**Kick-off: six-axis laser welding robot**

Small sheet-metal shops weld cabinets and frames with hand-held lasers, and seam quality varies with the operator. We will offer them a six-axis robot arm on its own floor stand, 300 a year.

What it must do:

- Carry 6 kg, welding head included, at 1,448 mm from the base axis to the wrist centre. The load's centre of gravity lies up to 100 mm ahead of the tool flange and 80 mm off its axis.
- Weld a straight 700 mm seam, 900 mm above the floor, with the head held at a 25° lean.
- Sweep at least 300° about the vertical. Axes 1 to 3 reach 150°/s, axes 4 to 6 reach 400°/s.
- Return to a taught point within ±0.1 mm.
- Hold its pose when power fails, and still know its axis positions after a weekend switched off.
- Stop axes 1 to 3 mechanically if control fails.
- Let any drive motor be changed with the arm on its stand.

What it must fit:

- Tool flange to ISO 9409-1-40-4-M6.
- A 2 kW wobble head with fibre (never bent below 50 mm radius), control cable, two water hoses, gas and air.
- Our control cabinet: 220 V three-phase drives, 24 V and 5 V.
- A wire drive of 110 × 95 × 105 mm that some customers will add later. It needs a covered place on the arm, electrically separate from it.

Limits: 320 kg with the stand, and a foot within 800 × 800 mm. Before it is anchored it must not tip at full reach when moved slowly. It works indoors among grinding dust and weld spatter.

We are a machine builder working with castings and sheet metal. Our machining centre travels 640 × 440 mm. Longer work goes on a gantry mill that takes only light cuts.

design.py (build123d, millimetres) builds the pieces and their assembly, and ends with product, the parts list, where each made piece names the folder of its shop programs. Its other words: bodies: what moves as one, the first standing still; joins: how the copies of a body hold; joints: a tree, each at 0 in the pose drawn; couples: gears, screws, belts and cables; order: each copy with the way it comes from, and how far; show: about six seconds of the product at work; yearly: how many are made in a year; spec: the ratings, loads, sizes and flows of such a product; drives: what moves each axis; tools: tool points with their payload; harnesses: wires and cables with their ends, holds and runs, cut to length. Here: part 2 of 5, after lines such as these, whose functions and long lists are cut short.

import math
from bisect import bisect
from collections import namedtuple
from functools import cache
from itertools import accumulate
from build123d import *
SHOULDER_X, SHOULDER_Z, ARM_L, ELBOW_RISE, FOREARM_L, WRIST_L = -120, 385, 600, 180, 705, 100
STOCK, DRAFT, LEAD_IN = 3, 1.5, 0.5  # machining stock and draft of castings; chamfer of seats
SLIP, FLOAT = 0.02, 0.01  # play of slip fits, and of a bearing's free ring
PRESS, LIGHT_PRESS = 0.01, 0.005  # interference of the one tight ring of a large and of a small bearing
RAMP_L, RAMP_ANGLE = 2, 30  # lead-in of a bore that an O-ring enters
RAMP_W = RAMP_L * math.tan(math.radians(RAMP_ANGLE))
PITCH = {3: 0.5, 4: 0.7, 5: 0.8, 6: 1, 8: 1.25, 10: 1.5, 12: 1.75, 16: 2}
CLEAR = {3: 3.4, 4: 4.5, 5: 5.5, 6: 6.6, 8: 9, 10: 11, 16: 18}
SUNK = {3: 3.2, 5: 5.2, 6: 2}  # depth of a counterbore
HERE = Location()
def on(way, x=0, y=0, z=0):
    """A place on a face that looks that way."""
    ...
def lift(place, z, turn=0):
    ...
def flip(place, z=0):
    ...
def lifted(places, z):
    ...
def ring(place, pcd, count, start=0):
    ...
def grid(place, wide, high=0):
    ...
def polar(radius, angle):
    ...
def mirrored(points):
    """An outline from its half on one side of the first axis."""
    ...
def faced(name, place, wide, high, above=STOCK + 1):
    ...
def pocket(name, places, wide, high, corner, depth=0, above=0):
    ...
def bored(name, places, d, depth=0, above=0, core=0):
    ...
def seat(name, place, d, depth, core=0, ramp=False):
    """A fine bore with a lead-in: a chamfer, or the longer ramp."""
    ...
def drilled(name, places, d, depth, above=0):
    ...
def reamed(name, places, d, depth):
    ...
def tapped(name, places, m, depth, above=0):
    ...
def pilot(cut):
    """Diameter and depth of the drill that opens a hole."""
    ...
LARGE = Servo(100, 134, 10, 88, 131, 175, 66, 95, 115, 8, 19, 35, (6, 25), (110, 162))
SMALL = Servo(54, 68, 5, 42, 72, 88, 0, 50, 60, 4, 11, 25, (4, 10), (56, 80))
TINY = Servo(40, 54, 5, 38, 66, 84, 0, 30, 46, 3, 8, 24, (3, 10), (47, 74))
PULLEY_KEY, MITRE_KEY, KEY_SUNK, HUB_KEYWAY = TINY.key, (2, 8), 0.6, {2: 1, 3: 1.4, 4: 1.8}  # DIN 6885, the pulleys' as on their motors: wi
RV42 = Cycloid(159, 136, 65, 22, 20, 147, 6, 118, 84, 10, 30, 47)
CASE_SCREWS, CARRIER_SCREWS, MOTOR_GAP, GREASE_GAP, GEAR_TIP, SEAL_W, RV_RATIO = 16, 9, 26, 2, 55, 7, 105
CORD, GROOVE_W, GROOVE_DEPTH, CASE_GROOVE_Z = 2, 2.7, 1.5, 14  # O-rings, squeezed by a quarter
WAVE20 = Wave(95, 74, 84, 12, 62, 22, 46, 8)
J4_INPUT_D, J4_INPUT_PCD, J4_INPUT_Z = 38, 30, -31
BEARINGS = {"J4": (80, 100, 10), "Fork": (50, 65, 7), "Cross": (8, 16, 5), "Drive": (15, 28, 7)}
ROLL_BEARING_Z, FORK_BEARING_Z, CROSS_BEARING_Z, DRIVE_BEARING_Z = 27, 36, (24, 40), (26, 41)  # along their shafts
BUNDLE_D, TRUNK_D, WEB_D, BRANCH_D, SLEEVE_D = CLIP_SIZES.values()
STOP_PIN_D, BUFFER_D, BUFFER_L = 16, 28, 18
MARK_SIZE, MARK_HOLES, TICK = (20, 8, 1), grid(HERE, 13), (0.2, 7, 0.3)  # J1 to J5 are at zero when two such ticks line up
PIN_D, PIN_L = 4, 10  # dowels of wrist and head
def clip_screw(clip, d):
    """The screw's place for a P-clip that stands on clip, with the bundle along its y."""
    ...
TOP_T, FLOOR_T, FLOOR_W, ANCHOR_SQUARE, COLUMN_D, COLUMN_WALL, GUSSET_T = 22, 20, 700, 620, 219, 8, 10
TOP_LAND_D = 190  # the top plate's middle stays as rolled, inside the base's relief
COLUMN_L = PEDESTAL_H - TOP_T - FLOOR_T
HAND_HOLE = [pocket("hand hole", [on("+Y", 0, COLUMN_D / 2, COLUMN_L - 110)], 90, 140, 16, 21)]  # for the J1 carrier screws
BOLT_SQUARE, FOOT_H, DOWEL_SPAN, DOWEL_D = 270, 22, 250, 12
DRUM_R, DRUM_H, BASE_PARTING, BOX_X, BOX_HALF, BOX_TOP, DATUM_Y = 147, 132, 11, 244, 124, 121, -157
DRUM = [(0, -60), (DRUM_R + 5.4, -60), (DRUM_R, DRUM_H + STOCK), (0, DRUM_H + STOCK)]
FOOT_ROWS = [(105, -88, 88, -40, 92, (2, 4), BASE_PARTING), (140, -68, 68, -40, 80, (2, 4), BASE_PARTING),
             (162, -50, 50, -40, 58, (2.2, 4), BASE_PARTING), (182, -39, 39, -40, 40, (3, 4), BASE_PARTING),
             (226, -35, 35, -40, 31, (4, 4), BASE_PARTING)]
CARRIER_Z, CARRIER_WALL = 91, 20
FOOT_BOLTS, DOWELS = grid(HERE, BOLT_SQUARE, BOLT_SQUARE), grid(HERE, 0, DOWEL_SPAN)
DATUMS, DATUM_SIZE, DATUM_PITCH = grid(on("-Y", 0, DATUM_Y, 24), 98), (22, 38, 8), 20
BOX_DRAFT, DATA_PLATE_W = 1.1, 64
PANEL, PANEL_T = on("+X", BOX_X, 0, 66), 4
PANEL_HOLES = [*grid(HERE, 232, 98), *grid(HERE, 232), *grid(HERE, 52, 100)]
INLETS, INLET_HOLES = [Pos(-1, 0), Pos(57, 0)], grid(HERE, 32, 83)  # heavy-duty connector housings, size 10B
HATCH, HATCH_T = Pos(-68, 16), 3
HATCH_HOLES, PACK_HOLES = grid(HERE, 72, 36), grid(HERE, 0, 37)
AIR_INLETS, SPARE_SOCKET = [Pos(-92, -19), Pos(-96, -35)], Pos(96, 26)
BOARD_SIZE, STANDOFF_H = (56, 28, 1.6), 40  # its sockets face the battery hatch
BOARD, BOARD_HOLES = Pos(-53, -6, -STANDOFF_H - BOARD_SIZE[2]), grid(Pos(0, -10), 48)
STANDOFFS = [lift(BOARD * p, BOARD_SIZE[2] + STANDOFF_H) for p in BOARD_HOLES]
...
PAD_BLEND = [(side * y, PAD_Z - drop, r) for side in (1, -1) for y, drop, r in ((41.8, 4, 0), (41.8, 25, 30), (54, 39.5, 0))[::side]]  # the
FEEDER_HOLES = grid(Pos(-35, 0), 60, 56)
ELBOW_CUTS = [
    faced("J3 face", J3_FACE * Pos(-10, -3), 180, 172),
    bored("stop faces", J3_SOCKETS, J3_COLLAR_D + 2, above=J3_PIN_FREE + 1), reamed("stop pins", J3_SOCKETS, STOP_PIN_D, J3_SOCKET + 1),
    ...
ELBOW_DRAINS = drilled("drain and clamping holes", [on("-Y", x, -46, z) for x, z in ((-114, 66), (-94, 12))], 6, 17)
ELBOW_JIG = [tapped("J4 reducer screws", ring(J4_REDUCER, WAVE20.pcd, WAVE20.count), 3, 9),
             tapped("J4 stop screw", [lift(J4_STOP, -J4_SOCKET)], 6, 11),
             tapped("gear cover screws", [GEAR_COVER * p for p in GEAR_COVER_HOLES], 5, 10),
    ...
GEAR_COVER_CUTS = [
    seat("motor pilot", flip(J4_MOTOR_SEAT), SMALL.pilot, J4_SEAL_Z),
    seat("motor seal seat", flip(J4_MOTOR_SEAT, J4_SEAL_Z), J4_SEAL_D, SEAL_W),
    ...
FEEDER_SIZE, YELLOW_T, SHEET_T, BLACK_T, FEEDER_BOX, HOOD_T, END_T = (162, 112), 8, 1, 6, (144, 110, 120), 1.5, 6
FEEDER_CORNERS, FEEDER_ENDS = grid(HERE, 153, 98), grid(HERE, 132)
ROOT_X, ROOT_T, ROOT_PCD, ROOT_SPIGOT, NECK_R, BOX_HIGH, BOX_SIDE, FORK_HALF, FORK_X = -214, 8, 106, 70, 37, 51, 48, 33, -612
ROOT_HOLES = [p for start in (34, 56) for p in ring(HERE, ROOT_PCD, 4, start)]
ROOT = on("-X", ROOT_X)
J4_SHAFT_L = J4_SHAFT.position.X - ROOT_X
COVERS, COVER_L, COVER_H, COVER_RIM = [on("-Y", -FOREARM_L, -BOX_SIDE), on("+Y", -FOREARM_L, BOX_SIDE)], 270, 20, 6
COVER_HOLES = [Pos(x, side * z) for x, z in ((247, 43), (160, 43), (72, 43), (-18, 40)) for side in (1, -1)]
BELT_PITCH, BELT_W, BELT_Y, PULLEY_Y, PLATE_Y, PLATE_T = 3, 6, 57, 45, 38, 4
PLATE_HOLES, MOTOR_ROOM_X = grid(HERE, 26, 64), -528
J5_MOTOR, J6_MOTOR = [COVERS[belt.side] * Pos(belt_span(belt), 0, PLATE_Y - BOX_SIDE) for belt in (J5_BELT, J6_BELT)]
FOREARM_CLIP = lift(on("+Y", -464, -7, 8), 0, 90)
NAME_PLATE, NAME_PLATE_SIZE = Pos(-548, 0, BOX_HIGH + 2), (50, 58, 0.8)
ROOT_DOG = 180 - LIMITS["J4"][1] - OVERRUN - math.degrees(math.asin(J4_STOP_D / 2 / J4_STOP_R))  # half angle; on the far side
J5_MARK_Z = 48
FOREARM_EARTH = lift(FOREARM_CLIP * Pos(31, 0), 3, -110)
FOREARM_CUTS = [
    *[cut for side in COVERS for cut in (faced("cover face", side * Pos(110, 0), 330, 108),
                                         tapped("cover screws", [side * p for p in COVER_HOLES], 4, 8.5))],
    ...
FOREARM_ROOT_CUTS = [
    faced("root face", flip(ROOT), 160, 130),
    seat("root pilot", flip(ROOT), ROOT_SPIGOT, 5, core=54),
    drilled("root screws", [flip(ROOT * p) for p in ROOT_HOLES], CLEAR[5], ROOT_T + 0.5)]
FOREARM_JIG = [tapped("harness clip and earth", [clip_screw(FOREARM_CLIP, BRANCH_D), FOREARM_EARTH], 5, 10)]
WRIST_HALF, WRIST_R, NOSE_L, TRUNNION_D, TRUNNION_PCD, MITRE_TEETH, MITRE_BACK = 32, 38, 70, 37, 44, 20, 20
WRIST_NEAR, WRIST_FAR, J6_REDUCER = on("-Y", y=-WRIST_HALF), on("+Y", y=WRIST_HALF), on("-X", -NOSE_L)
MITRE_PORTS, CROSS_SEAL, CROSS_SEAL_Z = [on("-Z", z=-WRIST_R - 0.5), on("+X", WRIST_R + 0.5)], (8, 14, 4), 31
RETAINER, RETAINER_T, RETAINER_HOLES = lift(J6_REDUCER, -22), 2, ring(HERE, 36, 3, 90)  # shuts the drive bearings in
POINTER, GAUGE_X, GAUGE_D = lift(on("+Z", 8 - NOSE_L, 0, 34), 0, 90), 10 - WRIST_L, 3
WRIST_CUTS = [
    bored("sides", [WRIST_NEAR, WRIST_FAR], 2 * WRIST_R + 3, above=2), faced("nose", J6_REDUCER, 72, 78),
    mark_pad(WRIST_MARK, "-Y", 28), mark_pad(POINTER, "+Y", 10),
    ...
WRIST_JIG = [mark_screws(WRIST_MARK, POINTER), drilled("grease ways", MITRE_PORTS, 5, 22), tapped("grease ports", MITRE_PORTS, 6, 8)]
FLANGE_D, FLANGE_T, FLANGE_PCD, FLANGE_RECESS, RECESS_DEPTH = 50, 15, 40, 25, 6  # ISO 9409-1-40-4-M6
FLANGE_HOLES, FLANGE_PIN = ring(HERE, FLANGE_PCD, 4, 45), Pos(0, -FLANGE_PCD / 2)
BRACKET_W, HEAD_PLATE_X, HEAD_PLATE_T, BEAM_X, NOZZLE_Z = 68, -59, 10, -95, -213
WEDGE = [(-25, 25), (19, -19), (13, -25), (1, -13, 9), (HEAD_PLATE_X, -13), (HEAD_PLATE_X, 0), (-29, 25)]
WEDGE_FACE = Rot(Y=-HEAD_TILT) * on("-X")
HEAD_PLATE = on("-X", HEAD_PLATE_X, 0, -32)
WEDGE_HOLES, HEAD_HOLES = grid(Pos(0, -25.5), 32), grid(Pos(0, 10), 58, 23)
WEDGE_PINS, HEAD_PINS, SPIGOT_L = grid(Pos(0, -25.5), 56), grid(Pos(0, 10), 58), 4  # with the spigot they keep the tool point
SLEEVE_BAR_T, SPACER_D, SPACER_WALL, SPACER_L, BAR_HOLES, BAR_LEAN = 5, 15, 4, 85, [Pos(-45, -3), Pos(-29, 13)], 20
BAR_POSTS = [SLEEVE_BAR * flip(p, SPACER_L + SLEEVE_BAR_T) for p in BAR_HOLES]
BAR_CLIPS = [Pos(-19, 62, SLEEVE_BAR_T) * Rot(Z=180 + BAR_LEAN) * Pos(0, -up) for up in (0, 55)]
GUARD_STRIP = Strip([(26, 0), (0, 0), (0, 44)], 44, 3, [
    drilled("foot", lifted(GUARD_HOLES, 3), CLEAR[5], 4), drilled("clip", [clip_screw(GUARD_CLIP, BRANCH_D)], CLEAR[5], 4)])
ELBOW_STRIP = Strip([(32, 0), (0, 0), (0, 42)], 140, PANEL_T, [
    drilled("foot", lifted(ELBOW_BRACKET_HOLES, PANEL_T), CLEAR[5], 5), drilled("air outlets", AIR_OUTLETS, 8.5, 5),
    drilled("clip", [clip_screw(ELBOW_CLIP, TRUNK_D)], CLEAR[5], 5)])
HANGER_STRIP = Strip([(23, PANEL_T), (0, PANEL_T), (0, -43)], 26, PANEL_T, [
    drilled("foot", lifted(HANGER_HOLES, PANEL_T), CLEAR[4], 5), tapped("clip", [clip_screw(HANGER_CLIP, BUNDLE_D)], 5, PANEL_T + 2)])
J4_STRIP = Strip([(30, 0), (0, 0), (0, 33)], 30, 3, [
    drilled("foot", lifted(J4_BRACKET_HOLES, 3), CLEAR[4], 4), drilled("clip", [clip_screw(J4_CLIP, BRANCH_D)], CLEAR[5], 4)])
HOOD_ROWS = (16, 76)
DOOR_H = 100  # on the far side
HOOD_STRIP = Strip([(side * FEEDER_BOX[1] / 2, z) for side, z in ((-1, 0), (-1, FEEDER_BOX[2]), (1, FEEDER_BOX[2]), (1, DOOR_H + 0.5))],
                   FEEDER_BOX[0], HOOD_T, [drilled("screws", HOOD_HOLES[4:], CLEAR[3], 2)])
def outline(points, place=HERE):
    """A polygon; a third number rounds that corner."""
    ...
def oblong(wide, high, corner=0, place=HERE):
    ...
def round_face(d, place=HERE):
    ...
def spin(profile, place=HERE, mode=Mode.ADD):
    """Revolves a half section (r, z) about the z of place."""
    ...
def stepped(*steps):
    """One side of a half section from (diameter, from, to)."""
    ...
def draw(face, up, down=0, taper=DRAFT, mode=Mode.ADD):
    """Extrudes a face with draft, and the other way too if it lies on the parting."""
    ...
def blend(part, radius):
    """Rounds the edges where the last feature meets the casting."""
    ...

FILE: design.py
def cutter(cut):
    """What one place of a machining row takes away."""
    if cut.kind in ("face", "pocket"):
        return Solid.extrude(oblong(*cut.size, Pos(0, 0, -cut.depth)), (0, 0, cut.depth + cut.above))
    r = cut.size / 2
    wide, long = (RAMP_W, RAMP_L) if cut.ramp else (LEAD_IN, LEAD_IN)
    wall = [(r + wide, 0), (r, -long), (r, -cut.depth)] if cut.kind == "seat" else [(r, cut.above), (r, -cut.depth)]
    tip = -cut.depth
    if cut.kind in ("drill", "tap"):
        d, depth = pilot(cut)
        wall += stepped((d, -cut.depth, -depth)) if cut.kind != "drill" else []
        tip = -depth - d / 2 * math.tan(math.radians(20))
    return Solid.revolve(outline([(0, cut.above), *wall, (0, tip)], Rot(X=90)), 360, Axis.Z)


def machine(cuts):
    """Cuts a machining table out of the part that is being built."""
    add([place * tool for cut in cuts for tool in [cutter(cut)] for place in cut.places], mode=Mode.SUBTRACT)


def even(rows, count):
    """Rows at even steps, on curves that pass through the given ones and never overshoot them."""
    steps = [math.hypot(b[0] - a[0], max(abs(v - u) for u, v in zip(a[1:5], b[1:5]))) for a, b in zip(rows, rows[1:])]
    rates = [[(v - u) / h for u, v in zip(a, b)] for a, b, h in zip(rows, rows[1:], steps)]
    slopes = [rates[0], *([2 * p * q / (p + q) if p * q > 0 else 0 for p, q in zip(a, b)] for a, b in zip(rates, rates[1:])), rates[-1]]
    out = []
    for i in range(count):
        s, k = i * sum(steps) / (count - 1), 0
        while k < len(steps) - 1 and s > steps[k]:
            s, k = s - steps[k], k + 1
        t, h = s / steps[k], steps[k]
        out.append([(1 + 2 * t) * (1 - t) ** 2 * a + t * (1 - t) ** 2 * h * p + t * t * (3 - 2 * t) * b + t * t * (t - 1) * h * q
                    for a, b, p, q in zip(rows[k], rows[k + 1], slopes[k], slopes[k + 1])])
    return out


def oval(x, y0, y1, z0, z1, above, below, mid, spans):
    """A full oval across X whose halves lean in from the parting at mid."""
    y, half, edges = (y0 + y1) / 2, (y1 - y0) / 2, []
    for high, power in ((z1 - mid, above), (z0 - mid, below)):
        lean = min(math.tan(math.radians(DRAFT)) * abs(high) * min(power - 2, 1), 0.6 * half)
        turns = [k * math.pi / 200 for k in range(201)]
        rise = [math.sin(t) ** (2 / power) if 0 < k < 200 else 0 for k, t in enumerate(turns)]
        fine = [Vector(x, y + (half - lean * r) * math.copysign(abs(math.cos(t)) ** (2 / power), math.cos(t)), mid + high * r) for t, r in zip(turns, rise)]
        run = [0, *accumulate((b - a).length for a, b in zip(fine, fine[1:]))]
        spots = [(bisect(run, s := run[-1] * k / spans) - 1, s) for k in range(1, spans)]
        points = [fine[0], *(fine[i] + (fine[i + 1] - fine[i]) * ((s - run[i]) / (run[i + 1] - run[i])) for i, s in spots), fine[-1]]
        ways = [Vector(0, -lean, way * high).normalized() * (run[-1] / spans) for way in (1, -1)]
        edges.append(Edge.make_spline(points, ways, parameters=list(range(spans + 1)), scale=False))
    return Wire(edges)


def sculpted(rows, barrel, count, spans=12):
    """A smooth solid along X through rows (x, y0, y1, z0, z1, fullness, parting), closed by a barrel about z."""
    *rows, (x, y0, y1, z0, z1, *rest, mid) = [(*r[:5], *(r[5] if isinstance(r[5], tuple) else (r[5], r[5])), r[6]) for r in rows]
    y = (y0 + y1) / 2
    for f in (1, 0.99, 0.97, 0.93, 0.87, 0.8, 0.7, 0.6, 0.5, 0.4, 0.3, 0.2, 0.12):
        g = 1 - 0.3 * (1 - f) ** 4
        rows.append((x - barrel * (1 - math.sqrt(1 - f * f)), y + (y0 - y) * f, y + (y1 - y) * f, mid + (z0 - mid) * g, mid + (z1 - mid) * g, *rest, mid))
    return Solid.make_loft([oval(*row, spans) for row in even(rows, count)])


def beam(z, x0, x1, y0, y1, mid, near, far, lean=0.03):
    """A rounded section across z, widest on the parting at y = mid; near and far are its corner radii."""
    a, b = 0.03 * (mid - y0), lean * (y1 - mid)
    return outline([(x1, mid), (x1 - b, y1, far), (x0 + b, y1, far), (x0, mid), (x0 + a, y0, near), (x1 - a, y0, near)], Pos(0, 0, z))


def spur_gear(teeth):
    """Involute outline, 20 degrees, with a tooth on +x."""
    pitch = GEAR_MODULE * teeth / 2
    involute = lambda r: math.degrees(math.tan(a := math.acos(pitch * math.cos(math.radians(20)) / r)) - a)
    half = lambda r: 90 / teeth - math.degrees(BACKLASH / 2 / pitch) + involute(pitch) - involute(r)
    radii, edges = (pitch - 1.25 * GEAR_MODULE, pitch, pitch + GEAR_MODULE), []
    for k in range(teeth):
        rising, falling = [[polar(r, 360 * k / teeth + side * half(r)) for r in radii] for side in (-1, 1)]
        edges += [Edge.make_three_point_arc(*rising), Edge.make_line(rising[2], falling[2]), Edge.make_three_point_arc(*falling[::-1]),
                  Edge.make_line(falling[0], polar(radii[0], 360 * (k + 1) / teeth - half(radii[0])))]
    return Face(Wire(edges))


# ---------------------------------------------------------------- Castings: outside as cast, cored rooms, machined piece
def earth_boss(place, mode=Mode.ADD):
    draw(round_face(13, lift(place, -8)), 8 + STOCK, taper=4, mode=mode)


def connector_box():
    """The box, blended into the drum, from the parting up."""
    with BuildPart() as box:
        draw(outline(mirrored([(50, 84), (166, BOX_HALF, 14), (BOX_X + 5, BOX_HALF)]), Pos(0, 0, BASE_PARTING)), BOX_TOP - BASE_PARTING, taper=BOX_DRAFT)
        fillet([e for e in box.edges().group_by(Axis.Z)[-1] if abs(e.center().Y) > 90], 10)
        spin(DRUM)
        split(bisect_by=Plane.XY.offset(BASE_PARTING))
        fillet([e for e in box.edges() if BASE_PARTING + 1 < e.center().Z < BOX_TOP + 1 and math.hypot((e @ 0.5).X, (e @ 0.5).Y) < DRUM_R + 4], 8)
    return box.part


@cache
def base_skin():
    parting, top = Pos(0, 0, BASE_PARTING), DRUM_H + STOCK
    with BuildPart() as skin:
        spin(DRUM)
        foot = sculpted(FOOT_ROWS, 35, 20)
        add([Rot(Z=45 + 90 * k) * foot for k in range(4)])
        blend(skin, 16)
        split(bisect_by=Plane(parting))
        sole = skin.faces().sort_by(Axis.Z)[0]
        loft([sole, Pos(0, 0, -BASE_PARTING - STOCK) * scale(sole, 0.997, about=parting.position, mode=Mode.PRIVATE).face()], ruled=True)
        add(connector_box())
        for datum in DATUMS:
            draw(oblong(30, 36, 4, parting * Pos(datum.position.X, DATUM_Y - STOCK + 18)), 35, BASE_PARTING + STOCK)
        draw(oblong(56, 28, 5, Pos(164, 0, BOX_TOP - 1)), top - BOX_TOP, taper=6)  # pad of the zero mark
        boss = outline(mirrored([(0, 0, J1_BOSS_R), (70, 70)]), parting * Pos(J1_STOP.position.X - J1_BOSS_R * math.sqrt(2), 0))
        draw(boss, J1_STOP.position.Z + STOCK - BASE_PARTING, BASE_PARTING + STOCK, taper=1.1)  # buttress of the J1 stop
    return skin.part


@cache
def base_room():
    """The ring in which the harness rolls, and the connector box"""
    column = CARRIER_Z + 4 + STOCK
    with BuildPart() as room:
        spin([(0, column), (66, column), (69, ROOM_FLOOR, 6), (ROOM_R, ROOM_FLOOR, 6), (ROOM_R, DRUM_H + STOCK), (ROOM_R - 3, DRUM_H + 35), (0, DRUM_H + 35)])
        extrude(outline(mirrored([(80, 78), (170, 110, 10), (BOX_X + 20, 110)]), Pos(0, 0, 21)), 90)
        extrude(oblong(RIB_T, 104, 5, Pos(RIB_X - RIB_T / 2, 0, ROOM_FLOOR - 1)), 43, mode=Mode.SUBTRACT)
        blend(room, 2.5)
        for earth in BASE_EARTHS:
            earth_boss(earth, Mode.SUBTRACT)
        spin([(0, -30), (110, -30), (114, -STOCK), (112, 6, 3), (58, 6, 6), (55, CARRIER_Z - CARRIER_WALL - STOCK, 3), (0, CARRIER_Z - CARRIER_WALL - STOCK)])
    return room.part


def make_base():
    with BuildPart() as base:
        add(base_skin())
        add(base_room(), mode=Mode.SUBTRACT)
        machine([BASE_DRAINS, *BASE_CUTS, *BASE_JIG])
    return base.part


def port_boss(port):
    """The boss of a grease port on a ring about y, run back to the parting."""
    back = port.position.Y
    draw(outline([(-10.5, -back), (-9, -back - 6, 5), (9, -back - 6, 5), (10.5, -back), (9.5, 10, 8), (-9.5, 10, 8)], port * Rot(X=-DRAFT) * Pos(0, 0, -11)), 11, taper=12)


def cup_mouth(wall=0):
    """The drop-shaped recess of the J2 motor and its plugs."""
    r, tip, small = CUP_R + wall, Vector(-97.5, 241), 21 + wall
    with BuildLine() as rim:
        left, right = (SHOULDER_X - r, SHOULDER_Z), Vector(SHOULDER_X, SHOULDER_Z) + polar(r, -13)
        ThreePointArc(right, (SHOULDER_X, SHOULDER_Z + r), left)
        flank = TangentArc(left, tip + polar(small, 236), tangent=(0, -1))
        point = TangentArc(flank @ 1, tip + polar(small, -13), tangent=flank % 1)
        Line(point @ 1, right)
    return on("-Y", y=-135) * Face(rim.wire())


@cache
def turret_skin():
    side = lambda y: on("-Y", y=y)
    with BuildPart() as skin:
        add(Plane((0, 0, 0), x_dir=(0, 0, 1), z_dir=(0, 1, 0)) * sculpted(TURRET_ROWS, 88, 34, 22))
        for eye in EYES:
            spin([(0, -70), (14, -70), (19, -52), (18, 0, 2), (0, 0)], eye)
            blend(skin, 5)
        draw(outline(ARM_SWEEP, side(150)), 150 - JOINT_Y + STOCK, taper=1.2, mode=Mode.SUBTRACT)
        spin([(0, -JOINT_Y - HOOD_Y), (87.6, -JOINT_Y - HOOD_Y, 7), (90.4, -JOINT_Y), (88.8, STOCK), (0, STOCK)], J2_FACE)  # hood and reducer housing
        draw(-outline(STOP_HORN, side(58)), TRUNK_Y - 58, taper=1.2)
        draw(-cup_mouth(), 135 + J2_MOTOR.position.Y - STOCK, mode=Mode.SUBTRACT)
        spin([(0, STOCK), (78, STOCK), (77, -33), (65.5, -33), (64.8, -57), (0, -57)], J2_FACE, Mode.SUBTRACT)
        draw(oblong(54, 48, 9, lift(SIDE_PAD, -45)), 45 + STOCK, taper=5)
        blend(skin, 7)
        scoop = Solid.extrude_taper(-outline([(38, 158, 14), (116, 156, 4), (78, 224, 10), (46, 224, 8), (36, 190, 20)], side(-152)), (0, 70, 0), 2)
        add(scoop - Solid.make_cone(143, 119, 80, Plane.XY.offset(150)), mode=Mode.SUBTRACT)
        for x, y, z in ((62, -112, 212), (64, -126, 166)):  # pips in the scoop
            draw(round_face(9, on("-Y", x, y + 9, z)), 9, taper=10)
        draw(oblong(JUNCTION_SIZE[0] + 3, JUNCTION_SIZE[1] + 3, 10, lift(JUNCTION, -60)), 60 + STOCK)
        draw(oblong(44, 20, 4, on("+Y", 146, 0, WELL_Z - 6)), 46, 4)  # lug of the cable guard
        draw(outline([(140, 131.5), (DOG_X + STOCK, 131.5, 1), (DOG_X + STOCK, 161, 2), (140, 166)], side(0)), DOG_HALF, DOG_HALF)  # J1 dog
        draw(oblong(28, 12, 2, TURRET_MARKS[1] * on("+Y", 0, -MARK_Y, -1.5)), JOINT_Y + 2)  # rib of the J2 mark
        draw(oblong(48, 14, 3, on("-Y", SHOULDER_X, 0, SHOULDER_Z + 88)), 62, 4)  # pad of the warning plate
        for port in J2_PORTS:
            port_boss(port)
    return skin.part


@cache
def turret_room():
    """The hollow under the shoulder, the well of the J1 motor and the ways of the harness"""
    floor, wall = WELL_Z + 2, TURRET_WALL
    with BuildPart() as room:
        loft([oblong(x1 - x0, y1 - y0, corner, Pos((x0 + x1) / 2, (y0 + y1) / 2, z)) for z, x0, x1, y0, y1, corner in TURRET_HOLLOW], ruled=True)
        extrude(cup_mouth(wall), 135 + J2_MOTOR.position.Y + wall - STOCK, dir=(0, 1, 0), mode=Mode.SUBTRACT)
        extrude(outline(ARM_SWEEP, on("-Y", 9, 160, -9)), 160 - JOINT_Y + STOCK + wall, mode=Mode.SUBTRACT)
        for eye in EYES:
            extrude(round_face(34, eye), -40, mode=Mode.SUBTRACT)
        add(Solid.extrude(outline(WELL_PLAN, Pos(0, 0, floor)), (0, 0, 228)) & Solid.extrude(outline(WELL_SIDE, on("-Y", y=-100)), (0, 200, 0)))
        extrude(outline(HORN_HOLLOW, on("-Y", y=TRUNK_Y - 16)), 60)
        extrude(round_face(LARGE.cap_d + 6, Pos(0, 0, floor)), 228)  # the motor's cap rises past the shoulder
        spin(stepped((0, 110), (272, 110, ADAPTER_SEAT - STOCK), (ADAPTER_SPIGOT - 2 * STOCK, ADAPTER_SEAT - STOCK, 200), (0, 200)))
        extrude(oblong(36, 84, 13, Pos(110, 0, 140)), 36)  # trunk and branches rise here
        extrude(oblong(*(side - 2 * JUNCTION_RIM for side in JUNCTION_SIZE), 10, lift(JUNCTION, -60)), 70)  # way to the harness plugs
        extrude(oblong(44, 48, 12, on("-X", -45, -62, 252)), 42)  # leads of the J2 motor
    return room.part


def make_turret():
    with BuildPart() as turret:
        add(turret_skin())
        add(turret_room(), mode=Mode.SUBTRACT)
        machine(TURRET_CUTS + TURRET_JIG)
    return turret.part


@cache
def arm_skin():
    parting = ARM_FACE - ARM_PARTING
    with BuildPart() as skin:
        loft([beam(z, -w, w, y0, y1, ARM_PARTING, 5, 0.6 * (y1 - ARM_PARTING), 0.25) for z, w, y0, y1 in even(ARM_ROWS, 15)])
        for face, unit, radius, wall in ARM_HUBS:
            back, floor, recess = ARM_FACE - ARM_BACK, parting - 0.5, unit.out_pcd / 2 + 11
            pilot_r, relief = unit.out / 2 - STOCK, unit.out_pcd / 2 - 13
            spin([(0, -10), (relief - 1, -10), (relief + 1, -2), (pilot_r - 1, -2), (pilot_r, STOCK), (radius - 1, STOCK), (radius, parting), (radius - 0.5, back, 5), (0, back)], face)
            spin([(0, floor), (recess, floor), (recess + 2, back - 5), (0, back - 5)], face, Mode.SUBTRACT)
        for side in (1, -1):  # seats of the bumpers
            draw(oblong(20, 45, 2, on("-Y", side * (BUMPER_X + STOCK - 10), ARM_PARTING, BUMPER_Z)), 24, 14)
        draw(outline(ARM_LUG, on("-Y", 0, ARM_PARTING, ARM_L)), 30, 4)
        for corners, floor in zip(ARM_POCKETS, (86, 89)):
            for side in (1, -1):
                draw(-outline([(side * x, z, 5) for x, z in corners], on("-Y", y=75)), floor - 75, taper=10, mode=Mode.SUBTRACT)
                blend(skin, 2.5)
        for window in WINDOWS:
            draw(-outline([(-31, 19, 8), (31, 19, 8), (0, -37, 8)], lift(window, 14)), 14, taper=14, mode=Mode.SUBTRACT)
            blend(skin, 2.5)
        for clip in ARM_CLIPS:
            draw(oblong(42, 22, 6, clip * Pos(6, 0, -14)), 14, taper=8)
            blend(skin, 2.5)
        for mark in ARM_MARKS:
            draw(oblong(24, 12, 3, lift(mark, -7)), 7 + STOCK)
        earth_boss(ARM_EARTH)
    return skin.part


@cache
def arm_room():
    """Hollow between the hubs"""
    rows = [(z, w - ARM_WALL, max(y0 + ARM_WALL, 101), y1 - ARM_WALL) for z, w, y0, y1 in even(ARM_ROWS, 24) if 130 < z < 480]
    with BuildPart() as room:
        loft([outline([(w, y0, 4), (w - (y1 - y0) / 4, y1, (y1 - y0) / 2), ((y1 - y0) / 4 - w, y1, (y1 - y0) / 2), (-w, y0, 4)], Pos(0, 0, z))
              for z, w, y0, y1 in rows])
        for z, length in ARM_SLOTS:
            draw(oblong(40, length, 16, on("+Y", 0, 110, z)), 75)
    return room.part


def make_lower_arm():
    with BuildPart() as arm:
        add(arm_skin())
        add(arm_room(), mode=Mode.SUBTRACT)
        machine([ARM_VENTS, *ARM_CUTS, *ARM_PILOTS, *ARM_JIG])
    return arm.part


@cache
def elbow_skin():
    axis, back, length = on("+Y"), lift(GEAR_COVER, STOCK), BARREL_BACK - BARREL_FRONT + 2 * STOCK
    with BuildPart() as skin:
        spin([(0, 20), (BARREL_R - 4, 20), (BARREL_R - 4, -8, 20), (BARREL_R, -24, 20), (BARREL_R, 14 - length), (BARREL_R - 2, 10 - length),
              (BARREL_R - 2, -length), (0, -length)], back)
        spin([(0, 20), (LOBE_R, 20), (LOBE_R, -86, 18), (0, -96)], lift(back * LOBE, 0, LOBE_ANGLE - 180))
        blend(skin, 14)
        split(bisect_by=Plane(back), keep=Keep.BOTTOM)
        loft([beam(z, x0, x1, -WEB_HALF, WEB_HALF, 0, 18, 8) for z, x0, x1 in even(WEB_ROWS, 10)])
        draw(outline([(-191.5, 150), (-191.5, 103.5, 20), (-100, 103.5, 3), (-100, 150)], on("-Y")), 57, 8)
        draw(-outline([(-128, 78, 6), (-104, 74, 6), (-78, 30, 6), (-84, -4, 6), (-104, 4, 8)], on("-Y", y=-WEB_HALF - 1)), 6, taper=25, mode=Mode.SUBTRACT)
        blend(skin, 2.5)
        spin([(0, RING_RIM), (RING_R - 1.5, RING_RIM, 3), (RING_R, 0), (RING_R - 1.6, JOINT_Y + STOCK), (0, JOINT_Y + STOCK)], axis)
        blend(skin, 5)
        draw(outline([(72, 16), (75, RING_TOP + STOCK, 4), (-40, RING_TOP + STOCK, 14), (-74, 52), (-50, 16)], on("-Y")), 55, 55, taper=1.1)
        for stop in J3_STOPS:
            draw(round_face(J3_BOSS_D, lift(stop, -JOINT_Y)), JOINT_Y - J3_PIN_FREE + STOCK, 4, taper=1.1)
        draw(-outline([*((stop.position.X, stop.position.Z + J3_BOSS_D / 3) for stop in J3_STOPS), (-76, 30), (-50, 30)], on("-Y")), 56)  # web between their bosses
        draw(oblong(28, 12, 2, ELBOW_MARKS[0] * on("-Y", 0, MARK_Y, -1.5)), JOINT_Y + 2, 4)  # rib of the J3 mark
        draw(oblong(22, 14, 2, ELBOW_MARKS[1] * on("+X", 0, -3.5, -4)), 13, 13)  # pad of the J4 mark
        for length, wide, high, corner in ((16, 30, 12, 2), (J4_SOCKET + 16, 26, 10.5, 8)):  # ear of the J4 stop
            foot = oblong(length, wide, corner + 2, on("-Y", BARREL_FRONT - 2 + length / 2, 16 - J4_STOP_R, ELBOW_RISE))
            lug = Solid.extrude_taper(foot, (0, -16 - high, 0), DRAFT)
            add(lug.fillet(corner, lug.edges().group_by(Axis.Y)[0]))
        spin([(0, RING_RIM), (66, RING_RIM), (64, -7, 4), (0, -7)], axis, Mode.SUBTRACT)
        draw(oblong(80, 72, 7, on("-Y", 4, -6)), STOCK - 6 - J3_MOTOR.position.Y, taper=5)
        blend(skin, 2.5)
        spin([(0, STOCK), (65, STOCK), (64, -31), (54, -31), (53.3, -54), (0, -54)], J3_FACE, Mode.SUBTRACT)
        for ear in GEAR_COVER_EARS:
            spin([(0, 0), (8.5, 0), (8.5, -38, 7), (0, -38)], back * ear)
        draw(oblong(86, 50, 5, on("-Y", FEEDER.position.X - 35, 0, PAD_Z + STOCK - 25)), 42, 42)
        extrude(outline(PAD_BLEND, on("+X", FEEDER.position.X - 35)), 38, both=True)
        draw(oblong(32, 20, 6, WEB_CLIP * Pos(6, 0, -25)), 25, taper=3)
        for port in (J4_PORT, J4_INLET):
            draw(round_face(19, lift(port, -11)), 11, taper=12)
        draw(oblong(23, 17, 8, J3_VENT * Pos(-1, 0, -4)), 4, 27)
        port_boss(J3_PORTS[1])
    return skin.part


@cache
def elbow_room():
    """Rooms of the J4 reducer and gears"""
    with BuildPart() as room:
        spin(stepped((0, 30), (90, 30, -62), (68, -62, -88), (76, -88, -145), (0, -145)), J4_FRONT)
        spin([(0, 33), (35, 33), (35, -24, 3), (0, -24)], GEAR_COVER * LOBE)
        spin([(0, 0), (23, 0), (23, -76, 12), (0, -76)], GEAR_COVER * Pos(*polar(GEAR_SPAN + 11, LOBE_ANGLE)))  # grease store
        draw(outline(WEB_HOLLOW, on("-Y", y=WEB_HALF + 1)), 2 * WEB_HALF - WEB_WALL)
    return room.part


def make_elbow_housing():
    with BuildPart() as elbow:
        add(elbow_skin())
        add(elbow_room(), mode=Mode.SUBTRACT)
        machine([ELBOW_DRAINS, *ELBOW_CUTS, *ELBOW_JIG])
    return elbow.part


def forearm_side(inset, place):
    """The side outline of the forearm's box and covers, about the wrist centre."""
    r, back = BOX_HIGH - inset, COVER_L - 0.7 * inset
    with BuildSketch() as side:
        with BuildLine():
            FilletPolyline((0, r), (back - 18, r), (back, r - 19), (back, 19 - r), (back - 18, -r), (0, -r), radius=8)
            ThreePointArc((0, -r), (-r, 0), (0, r))
        make_face()
    face = side.face()
    return place * (face if face.normal_at().Z > 0 else -face)


@cache
def forearm_skin():
    with BuildPart() as skin:
        spin([(0, -STOCK), (63, -STOCK), (62.5, 12), (56, 50, 40), (NECK_R, 96, 30), (NECK_R, 190, 12), (41, 200), (41, 210), (0, 210)], ROOT)
        for k in range(4):  # scallops for the root screws
            scallop = outline([(44.5, ROOT_T + STOCK), (44.5, 120), (80, 120), (80, ROOT_T + STOCK - 2)], lift(ROOT, 0, 45 + 90 * k) * Rot(X=90))
            extrude(scallop, 18, both=True, mode=Mode.SUBTRACT)
        dog = outline([(55, 1 - STOCK), (J4_STOP_R + 4, 1 - STOCK), (J4_STOP_R + 4, ROOT_T - 1, 2), (55, ROOT_T - 1)], lift(ROOT, 0, -ROOT_DOG) * Rot(X=90))
        revolve(dog, -Axis.X, 2 * ROOT_DOG)
        loft([beam(z, -w, w, -w, w, 0, r, r).moved(ROOT * Rot(Z=90)) for z, w, r in ((196, 36, 30), (204, 43, 16), (240, 44, 16))], ruled=True)
        draw(forearm_side(0, on("+Y", -FOREARM_L)), BOX_SIDE + STOCK, BOX_SIDE + STOCK)
        draw(oblong(58, 16, 2, on("+Y", NAME_PLATE.position.X, 0, BOX_HIGH - 3)), 32, 32)
    return skin.part


@cache
def forearm_room():
    """Cable way, motor room and fork"""
    with BuildPart() as room:
        extrude(oblong(154, 74, 8, on("+Y", MOTOR_ROOM_X)), 80, both=True)
        extrude(oblong(154, 88, 8, on("+Y", MOTOR_ROOM_X)), 29, both=True)
        for motor in (J5_MOTOR, J6_MOTOR):
            extrude(oblong(36, 88, 6, lift(motor, -PLATE_Y)), -80)  # room for the plugs
            for ledge in grid(motor, 0, 70):
                extrude(oblong(48, 15, 3, lift(ledge, STOCK)), -14, mode=Mode.SUBTRACT)
        spin(stepped((0, -35), (2 * NECK_R - 16, -35, 245), (0, 245)), ROOT)
        extrude(oblong(64, 18, 4, FOREARM_CLIP * Pos(28, 0)), -14, mode=Mode.SUBTRACT)
        earth_boss(FOREARM_EARTH, Mode.SUBTRACT)
        extrude(oblong(180, 2 * (FORK_HALF - STOCK), 16, Pos(FORK_X - STOCK - 90, 0)), 70, both=True)
    return room.part


def make_forearm():
    with BuildPart() as forearm:
        add(forearm_skin())
        add(forearm_room(), mode=Mode.SUBTRACT)
        machine(FOREARM_CUTS + FOREARM_ROOT_CUTS + FOREARM_JIG)
    return forearm.part


COVER_SKIN, COVER_ROOM = [(1.2, -2), (1.6, COVER_RIM + 2), (17, COVER_H)], [(14, -2), (15.5, 10), (23, COVER_H - 4)]  # inset, height
COVER_CUTS = [faced("joint face", flip(Pos(110, 0)), 330, 108), pocket("gate stub", [Pos(COVER_L + 5.6, 0)], 14, 40, 6, 0.5, 8),
              bored("screw seats", lifted(COVER_HOLES, COVER_RIM), 10, above=COVER_H - COVER_RIM),
              drilled("screws", lifted(COVER_HOLES, COVER_RIM), CLEAR[4], COVER_RIM + 0.5)]


def cover_form(rows):
    with BuildPart() as form:
        loft([forearm_side(inset, Pos(0, 0, z)) for inset, z in rows], ruled=True)
    return form.part


def make_side_cover():
    with BuildPart() as cover:
        add(cover_form(COVER_SKIN))
        add(cover_form(COVER_ROOM), mode=Mode.SUBTRACT)
        machine(COVER_CUTS)
    return cover.part

@cache
def wrist_casting():
    with BuildPart() as casting:
        draw(round_face(2 * WRIST_R + 1, on("+Y")), WRIST_HALF + 2, WRIST_HALF + 2)
        spin([(0, 0), (30, 0), (30, 46, 30), (33, 64), (33, NOSE_L + 5), (0, NOSE_L + 5)], on("-X"))
        blend(casting, 5)
        draw(oblong(24, 22, 2, on("-Y", 0, 0, J5_MARK_Z + STOCK - 11)), WRIST_HALF - 0.5)  # rib of the J5 mark
        draw(oblong(16, 12, 2, POINTER * on("+X", z=STOCK - 6)), 12, 12)  # pad of the J6 pointer
        extrude(outline(mirrored([(-NOSE_L - STOCK, 0), (1 - NOSE_L - STOCK, 40), (50, 40)])), 55, both=True, mode=Mode.INTERSECT)
        spin([(0, 3), (TRUNNION_D / 2 - 2, 3), (TRUNNION_D / 2 - 3.5, 1 - WRIST_HALF, 4), (0, 1 - WRIST_HALF)], WRIST_FAR, Mode.SUBTRACT)
    return casting.part


def make_wrist_body():
    with BuildPart() as wrist:
        add(wrist_casting())
        machine(WRIST_CUTS + WRIST_JIG)
    return wrist.part


# ---------------------------------------------------------------- Plates and bent strips
Plate = namedtuple("Plate", "face t holes")  # outline with its windows, thickness, machining table


def cut_plate(plate):
    with BuildPart() as part:
        extrude(plate.face, plate.t, dir=(0, 0, 1))
        if plate.holes:
            machine(plate.holes)
    return part.part


def through(name, places, d, t):
    return drilled(name, lifted(places, t), d, t + 0.2)


def threaded(name, places, m, t):
    return tapped(name, lifted(places, t), m, t + 2 * PITCH[m])


def top_plate():
    with BuildSketch() as star:
        Circle(DRUM_R + 3)
        for turn in (45, 135):
            SlotCenterToCenter(math.hypot(BOLT_SQUARE, BOLT_SQUARE), 70, rotation=turn)
        fillet([v for v in star.vertices() if math.hypot(v.X, v.Y) < DRUM_R + 4], 45)
    return Plate(star.face(), TOP_T + STOCK, [
        through("vent", [HERE], 110, TOP_T + STOCK), through("clamping holes", ring(HERE, 150, 4, 45), CLEAR[8], TOP_T + STOCK),
        threaded("foot bolts", FOOT_BOLTS, 16, TOP_T), reamed("dowels", lifted(DOWELS, TOP_T), DOWEL_D, 12)])


def floor_plate():
    return Plate(oblong(FLOOR_W, FLOOR_W, 30), FLOOR_T, [through("anchors", grid(HERE, ANCHOR_SQUARE, ANCHOR_SQUARE), 22, FLOOR_T),
                                                         through("vent", [HERE], 160, FLOOR_T)])


def gusset():
    return Plate(outline([(0, 0), (140, 0), (140, 12), (42, COLUMN_L), (0, COLUMN_L)]), GUSSET_T, [])


def connector_panel():
    with BuildSketch() as sheet:
        RectangleRounded(243, 110, 6)
        with Locations(*INLETS):
            RectangleRounded(35, 65, 3, mode=Mode.SUBTRACT)
        with Locations(HATCH):
            RectangleRounded(60, 48, 4, mode=Mode.SUBTRACT)
    return Plate(sheet.face(), PANEL_T, [
        through("rim screws", PANEL_HOLES, CLEAR[4], PANEL_T), through("air inlets", AIR_INLETS, 8.5, PANEL_T),
        through("spare port", [SPARE_SOCKET], 16.5, PANEL_T),
        threaded("connector screws", [inlet * p for inlet in INLETS for p in INLET_HOLES], 4, PANEL_T),
        threaded("cover and board screws", [HATCH * p for p in HATCH_HOLES] + STANDOFFS, 3, PANEL_T)])


def battery_cover():
    return Plate(oblong(82, 56, 4), HATCH_T, [through("rim screws", HATCH_HOLES, CLEAR[3], HATCH_T), threaded("pack screws", PACK_HOLES, 3, HATCH_T)])


def window_plate():
    return Plate(outline([(-23, 14, 6), (23, 14, 6), (0, -27, 6)]), WINDOW_T, [through("screws", WINDOW_HOLES, CLEAR[3], WINDOW_T)])


def gear_cover():
    with BuildSketch() as cover:
        Circle(BARREL_R - 5)
        with Locations(LOBE):
            Circle(LOBE_R - 1)
        with Locations(*GEAR_COVER_EARS):
            Circle(8)
    return Plate(cover.face(), GEAR_COVER_T, GEAR_COVER_CUTS)


def motor_plate():
    with BuildSketch() as sheet:
        RectangleRounded(44, 77, 5)
        with Locations(*PLATE_HOLES):
            SlotCenterToCenter(5, CLEAR[4], mode=Mode.SUBTRACT)  # the belt is tensioned here
    return Plate(sheet.face(), PLATE_T, [through("motor pilot", [HERE], TINY.pilot + 0.4, PLATE_T),
                                         threaded("motor screws", ring(HERE, TINY.pcd, 4, 45), 3, PLATE_T)])


def insulating_plate():
    return Plate(oblong(*FEEDER_SIZE, 2), YELLOW_T, [
        through("pad screws", FEEDER_HOLES, CLEAR[5], YELLOW_T), bored("pad screw heads", lifted(FEEDER_HOLES, YELLOW_T), 10, SUNK[5]),
        threaded("corner screws", FEEDER_CORNERS, 4, YELLOW_T)])


def insulating_sheet():
    return Plate(oblong(*FEEDER_SIZE, 2), SHEET_T, [through("corner screws", FEEDER_CORNERS, CLEAR[4], SHEET_T)])


END_SCREWS = [p for end in FEEDER_ENDS for p in grid(end, 0, 60)]


def feeder_plate():
    return Plate(oblong(*FEEDER_SIZE, 2), BLACK_T, [
        through("corner screws", FEEDER_CORNERS, CLEAR[4], BLACK_T), through("end wall screws", END_SCREWS, CLEAR[3], BLACK_T),
        bored("screw heads", [flip(p) for p in END_SCREWS], 6.5, SUNK[3])])


def feeder_end():
    wide, high, middle = FEEDER_BOX[1] - 2 * HOOD_T, FEEDER_BOX[2] - HOOD_T - 0.5, END_T / 2
    return Plate(outline([(-wide / 2, 0), (wide / 2, 0), (wide / 2, high, 3), (-wide / 2, high, 3)]), END_T, [
        tapped("foot", grid(on("-Y", z=middle), 60), 3, 9),
        tapped("hood", [on(way, side * wide / 2, z, middle) for way, side in (("+X", 1), ("-X", -1)) for z in HOOD_ROWS], 3, 8)])


def feeder_door():
    holes = [end * Pos(0, z) for end in FEEDER_ENDS for z in HOOD_ROWS]
    return Plate(oblong(FEEDER_BOX[0], DOOR_H, 1, Pos(0, DOOR_H / 2)), HOOD_T, [through("screws", holes, CLEAR[3], HOOD_T)])


def sleeve_plate():
    face = outline([(-36, -14, 10), (40, -14, 10), (10, 100, 60), (3, 181, 10), (-38, 172, 10), (-58, 92, 20)])
    return Plate(face, SLEEVE_PLATE_T, [through("screws", POST_HOLES, CLEAR[8], SLEEVE_PLATE_T),
                                        tapped("clips", [clip_screw(clip, SLEEVE_D) for clip in SLEEVE_CLIPS], 5, SLEEVE_PLATE_T + 2)])


def sleeve_bar():
    face = outline([(-56, -6, 6), (-42, -15, 6), (-19, 10, 8), (-21, 36, 30), (-10, 58, 6), (-32, 124, 6), (-76, 128, 8), (-99, 190, 3), (-112, 186, 3),
                    (-85, 112, 20), (-50, 70, 30), (-46, 30, 30)])
    return Plate(face, SLEEVE_BAR_T, [through("screws", BAR_HOLES, CLEAR[6], SLEEVE_BAR_T),
                                      tapped("clips", [clip_screw(*row) for row in zip(BAR_CLIPS, (SLEEVE_D, BUNDLE_D))], 5, SLEEVE_BAR_T + 2)])


def junction_cover():
    return Plate(oblong(*JUNCTION_SIZE, 9), PANEL_T, [through("screws", JUNCTION_HOLES, CLEAR[4], PANEL_T), through("gland", [JUNCTION_GLAND], TRUNK_GLAND[0] + 0.5, PANEL_T)])


def data_plate():
    return Plate(oblong(DATA_PLATE_W, DATA_PLATE_W, 1), NAME_PLATE_SIZE[2], [])


def name_plate():
    return Plate(oblong(*NAME_PLATE_SIZE[:2], 2), NAME_PLATE_SIZE[2], [])


def warning_plate():
    return Plate(oblong(*WARNING_SIZE[:2], 2), WARNING_SIZE[2], [])


def zero_mark():
    return Plate(oblong(*MARK_SIZE[:2], 1.5), MARK_SIZE[2], [through("screws", MARK_HOLES, 3.1, MARK_SIZE[2])])


def zero_pointer():
    reach, t = POINTER.position.X - GAUGE_X, MARK_SIZE[2]
    face = outline([(10, -5, 1.5), (10, 6, 3), (4, reach + 4, 3), (-4, reach + 4, 3), (-10, 6, 3), (-10, -5, 1.5)])
    return Plate(face, t, [through("screws", MARK_HOLES, 3.1, t), through("gauge hole", [Pos(0, reach)], GAUGE_D, t)])


def bearing_retainer():
    return Plate(round_face(44), RETAINER_T, [through("shaft", [HERE], 25, RETAINER_T), through("screws", RETAINER_HOLES, CLEAR[3], RETAINER_T)])


def glide_sheet():
    with BuildSketch() as sheet:
        with BuildLine():
            inner, outer = CenterArc((0, 0), GLIDE_R[0], 0, GLIDE_ARC), CenterArc((0, 0), GLIDE_R[1], 0, GLIDE_ARC)
            Line(inner @ 0, outer @ 0)
            Line(inner @ 1, outer @ 1)
        make_face()
    drains = [Rot(Z=-GLIDE_FROM) * Pos(p.position.X, p.position.Y) for p in BASE_DRAINS.places[1:]]
    return Plate(sheet.face(), GLIDE_T, [through("screws", GLIDE_HOLES, CLEAR[4], GLIDE_T), through("drains", drains, BASE_DRAINS.size, GLIDE_T)])


def bend_strip(strip):
    inward = Vector(strip.path[1]) - Vector(strip.path[0]), Vector(strip.path[2]) - Vector(strip.path[1])
    turn = math.copysign(1, inward[0].cross(inward[1]).Z)
    normals = [Vector(0, 0, turn).cross((Vector(b) - Vector(a)).normalized()) * strip.t for a, b in zip(strip.path, strip.path[1:])]
    shifts = [normals[0], *(a + b for a, b in zip(normals, normals[1:])), normals[-1]]
    bends = [0, *[strip.t] * (len(strip.path) - 2), 0]
    outside = [(x, z, 2 * r) for (x, z), r in zip(strip.path, bends)]
    inside = [(x + shift.X, z + shift.Y, r) for (x, z), shift, r in zip(strip.path, shifts, bends)]
    with BuildPart() as part:
        extrude(outline(outside + inside[::-1], on("-Y")), strip.width / 2, both=True)
        machine(strip.holes)
    return part.part


def make_top_plate():
    """All that the base stands on is faced after welding."""
    with BuildPart() as plate:
        extrude(top_plate().face, TOP_T, dir=(0, 0, 1))
        extrude(round_face(TOP_LAND_D), TOP_T + STOCK)
        machine(top_plate().holes)
    return plate.part


def make_floor_plate():
    return cut_plate(floor_plate())


def make_gusset():
    return cut_plate(gusset())


def make_connector_panel():
    return cut_plate(connector_panel())


def make_battery_cover():
    return cut_plate(battery_cover())


def make_window_plate():
    return cut_plate(window_plate())


def make_gear_cover():
    return cut_plate(gear_cover())


def make_motor_plate():
    return cut_plate(motor_plate())


def make_insulating_plate():
    return cut_plate(insulating_plate())


def make_insulating_sheet():
    return cut_plate(insulating_sheet())


def make_feeder_plate():
    return cut_plate(feeder_plate())


def make_feeder_end_wall():
    return cut_plate(feeder_end())


def make_feeder_door():
    return cut_plate(feeder_door())


def make_sleeve_plate():
    return cut_plate(sleeve_plate())


def make_sleeve_bar():
    return cut_plate(sleeve_bar())


def make_junction_cover():
    return cut_plate(junction_cover())


def make_data_plate():
    return cut_plate(data_plate())


def make_name_plate():
    return cut_plate(name_plate())


def make_warning_plate():
    return cut_plate(warning_plate())


def make_zero_pointer():
    return cut_plate(zero_pointer())


def make_bearing_retainer():
    return cut_plate(bearing_retainer())


def make_glide_sheet():
    return cut_plate(glide_sheet())


def make_cable_guard():
    return bend_strip(GUARD_STRIP)


def make_loop_hanger():
    return bend_strip(HANGER_STRIP)


def make_elbow_bracket():
    return bend_strip(ELBOW_STRIP)


def make_tube_bracket():
    return bend_strip(J4_STRIP)


def make_feeder_hood():
    return bend_strip(HOOD_STRIP)


def make_column():
    with BuildPart() as column:
        spin(stepped((COLUMN_D, 0, COLUMN_L), (COLUMN_D - 2 * COLUMN_WALL, COLUMN_L, 0)))
        machine(HAND_HOLE)
    return column.part


def make_sleeve_post():
    with BuildPart() as post:
        spin(stepped((POST_D, 0, POST_L), (POST_D - 2 * POST_WALL, POST_L, 0)))
    return post.part


def make_bar_post():
    with BuildPart() as post:
        spin(stepped((SPACER_D, 0, SPACER_L), (SPACER_D - 2 * SPACER_WALL, SPACER_L, 0)))
    return post.part


def make_zero_mark():
    with BuildPart() as mark:
        add(cut_plate(zero_mark()))
        extrude(oblong(*TICK[:2], 0, Pos(0, 0, MARK_SIZE[2])), -TICK[2], mode=Mode.SUBTRACT)
    return mark.part


def make_battery_board():
    return cut_plate(Plate(oblong(*BOARD_SIZE[:2]), BOARD_SIZE[2], [through("screws", BOARD_HOLES, 3.2, BOARD_SIZE[2])]))


# ---------------------------------------------------------------- Milled and moulded pieces
def datum_block():
    return Plate(oblong(*DATUM_SIZE[:2], 3), DATUM_SIZE[2], [through("screws", grid(HERE, 0, DATUM_PITCH), CLEAR[6], DATUM_SIZE[2])])


def make_datum_block():
    return cut_plate(datum_block())


def head_plate():
    return Plate(oblong(BRACKET_W, 64, 2), HEAD_PLATE_T, [
        through("wedge screws", WEDGE_HOLES, CLEAR[5], HEAD_PLATE_T), bored("screw heads", lifted(WEDGE_HOLES, HEAD_PLATE_T), 10, SUNK[5]),
        threaded("head screws", HEAD_HOLES, 4, HEAD_PLATE_T), reamed("dowels", lifted(WEDGE_PINS + HEAD_PINS, HEAD_PLATE_T), PIN_D, HEAD_PLATE_T + 1)])


def make_head_plate():
    return cut_plate(head_plate())


WEDGE_GRIP = 7
WEDGE_CUTS = [seat("spigot seat", flip(WEDGE_FACE), FLANGE_RECESS - SLIP - 4 * PRESS, SPIGOT_L),
              drilled("flange screws", [flip(WEDGE_FACE * p) for p in FLANGE_HOLES], CLEAR[6], WEDGE_GRIP + 2),
              reamed("flange pin", [flip(WEDGE_FACE * FLANGE_PIN)], 6 + FLOAT, 8),
              bored("screw heads", [lift(WEDGE_FACE * p, WEDGE_GRIP) for p in FLANGE_HOLES], 11, above=38)]
WEDGE_JIG = [tapped("head plate", [HEAD_PLATE * p for p in WEDGE_HOLES], 5, 10), reamed("dowels", [HEAD_PLATE * p for p in WEDGE_PINS], PIN_D + FLOAT, 7),
             tapped("sleeve bar", BAR_POSTS, 6, 12), tapped("spare holes", [WEDGE_FACE * on("-X", -BRACKET_W / 2, y, 4.2) for y in (-22, 0)], 4, 8)]


def make_head_wedge():
    with BuildPart() as wedge:
        extrude(outline(WEDGE, on("-Y")), BRACKET_W / 2, both=True)
        machine(WEDGE_CUTS + WEDGE_JIG)
    return wedge.part


BUMPER_FLOOR, BUMPER_SLEEVE_D, BUMPER_HOLE_D = 3, 7, 6.7  # the rubber grips its steel sleeves


def make_bumper():
    with BuildPart() as bumper:
        draw(oblong(*BUMPER_SIZE[:2], 3), BUMPER_SIZE[2], taper=2)
        fillet(bumper.edges().group_by(Axis.Z)[-1], 1)
        for hole in BUMPER_HOLES:
            spin([(0, 0), (BUMPER_HOLE_D / 2, 0), (BUMPER_HOLE_D / 2 + 0.1, BUMPER_FLOOR), (5.4, BUMPER_FLOOR),
                  (5.7, BUMPER_SIZE[2]), (0, BUMPER_SIZE[2])], hole, Mode.SUBTRACT)
    return bumper.part


def rubber_sleeve(pin, d, length):
    """It grips its pin."""
    with BuildPart() as buffer:
        spin([(pin / 2 - 0.35, 0), (d / 2, 0), (d / 2 - 0.25, length - 0.6), (d / 2 - 0.85, length), (pin / 2 + 0.3, length), (pin / 2 - 0.1, length - 0.5)])
    return buffer.part


def make_stop_buffer():
    return rubber_sleeve(STOP_PIN_D, BUFFER_D, BUFFER_L)


def make_edge_guard():
    """Its lip lies on the arm and its wall hangs into the slot."""
    wide, long, corner = EDGE_GUARD
    with BuildPart() as guard:
        draw(oblong(wide + 8, long + 8, corner + 4), EDGE_LIP)
        draw(oblong(wide + 0.3, long + 0.3, corner + 0.15), 19, taper=0.6)
        draw(oblong(wide - 2 * EDGE_WALL, long - 2 * EDGE_WALL, corner - EDGE_WALL), 19, taper=-0.6, mode=Mode.SUBTRACT)
        fillet(guard.edges().group_by(Axis.Z)[-1], 1.2)
        split(bisect_by=Plane((0, -4, 0), z_dir=(0, 1, -0.03)))
    return guard.part


def make_roll_buffer():
    return rubber_sleeve(J4_SLEEVE_D, J4_STOP_D, J4_STOP_L)


# ---------------------------------------------------------------- Turned pieces: (diameter, from, to) outside and inside
Turned = namedtuple("Turned", "outside inside edge ramp", defaults=((), LEAD_IN, False))
FIT = 2 * SLIP
SEAT_TOP, ADAPTER_FLOOR = J1_MOTOR.position.Z, TURRET_Z + RV42.seat + GREASE_GAP
ADAPTER_TOP = SEAT_TOP - SEAT_T
ADAPTER = Turned([(ADAPTER_D, TURRET_Z, ADAPTER_SEAT), (ADAPTER_SPIGOT - 4 * FIT, ADAPTER_SEAT, ADAPTER_TOP)],
                 [(RV42.body, TURRET_Z, ADAPTER_FLOOR), (SEAT_SPIGOT, ADAPTER_FLOOR, ADAPTER_TOP - GROOVE_DEPTH),
                  (SEAT_SPIGOT + 2 * GROOVE_W, ADAPTER_TOP - GROOVE_DEPTH, ADAPTER_TOP)], ramp=True)
MOTOR_SEAT = Turned([(SEAT_SPIGOT - SLIP, ADAPTER_FLOOR, ADAPTER_TOP), (SEAT_D, ADAPTER_TOP, SEAT_TOP)],
                    [(RV42.seal, ADAPTER_FLOOR, ADAPTER_FLOOR + SEAL_W), (RV42.hub + 8, ADAPTER_FLOOR + SEAL_W, SEAT_TOP - 4), (LARGE.pilot, SEAT_TOP - 4, SEAT_TOP)])
SHAFT_FLOOR, TUBE_D, TUBE_SEAT, TUBE_L = 8, 20, 21, 80.5
ROLL_SHOULDER, FORK_SHOULDER, DRIVE_SHOULDER = [z + BEARINGS[name][2] for z, name in ((ROLL_BEARING_Z, "J4"), (FORK_BEARING_Z, "Fork"), (DRIVE_BEARING_Z[0], "Drive"))]
CROSS_INNER, CROSS_OUTER = CROSS_BEARING_Z
CROSS_SEAT, CROSS_SHOULDER, SEAL_SHOULDER = BEARINGS["Cross"][1] - LIGHT_PRESS, CROSS_INNER + BEARINGS["Cross"][2], CROSS_SEAL_Z + CROSS_SEAL[2]
OUTPUT_SHAFT = Turned([(72, -2, 25), (BEARINGS["J4"][0] + PRESS, 25, ROLL_SHOULDER), (85, ROLL_SHOULDER, 39), (120, 39, J4_SHAFT_L),
                       (ROOT_SPIGOT - FIT, J4_SHAFT_L, J4_SHAFT_L + 4)],
                      [(WAVE20.out, -2, 0), (TUBE_SEAT, 0, SHAFT_FLOOR), (62, SHAFT_FLOOR, J4_SHAFT_L + 4)])
OUTPUT_SHAFT_CUTS = [drilled("reducer screws", ring(flip(HERE), WAVE20.out_pcd, WAVE20.out_count), CLEAR[4], SHAFT_FLOOR + 0.5),
                     tapped("forearm screws", lifted(ROOT_HOLES, J4_SHAFT_L), 5, 12)]
CABLE_TUBE = Turned([(TUBE_D, -TUBE_L, 0), (TUBE_SEAT - FIT, 0, SHAFT_FLOOR), (25, SHAFT_FLOOR, SHAFT_FLOOR + 2)], [(17, -TUBE_L, SHAFT_FLOOR + 2)])
GEAR_WEB = 2
WHEEL = Turned([(42, -2, 0), (GEAR_MODULE * (WHEEL_TEETH + 2), 0, GEAR_W)], [(J4_INPUT_D, -2, 0), (22, 0, GEAR_WEB), (60, GEAR_WEB, GEAR_W)], 0.3)
WHEEL_CUTS = [through("screws", ring(HERE, J4_INPUT_PCD, 6), CLEAR[3], GEAR_WEB)]
PINION_HUB, PINION_HUB_D, PINION_TOP = 13, 23, 28
PINION = Turned([(PINION_HUB_D, PINION_HUB, PINION_TOP - GEAR_W), (GEAR_MODULE * (PINION_TEETH + 2), PINION_TOP - GEAR_W, PINION_TOP)],
                [(SMALL.shaft, PINION_HUB, SMALL.reach), (54, SMALL.reach, PINION_TOP)], 0.3)
PINION_KEYWAY, PINION_SCREW = SMALL.shaft / 2 + HUB_KEYWAY[SMALL.key[0]], on("+Y", 0, PINION_HUB_D / 2, PINION_HUB + 4)
PINION_CUTS = [tapped("set screw", [PINION_SCREW], 4, 9)]
CROSS_SHAFT = Turned([(6 - SLIP, 9, MITRE_BACK), (10, MITRE_BACK, CROSS_INNER), (BEARINGS["Cross"][0] - FLOAT / 2, CROSS_INNER, 62)], (), 0.3)
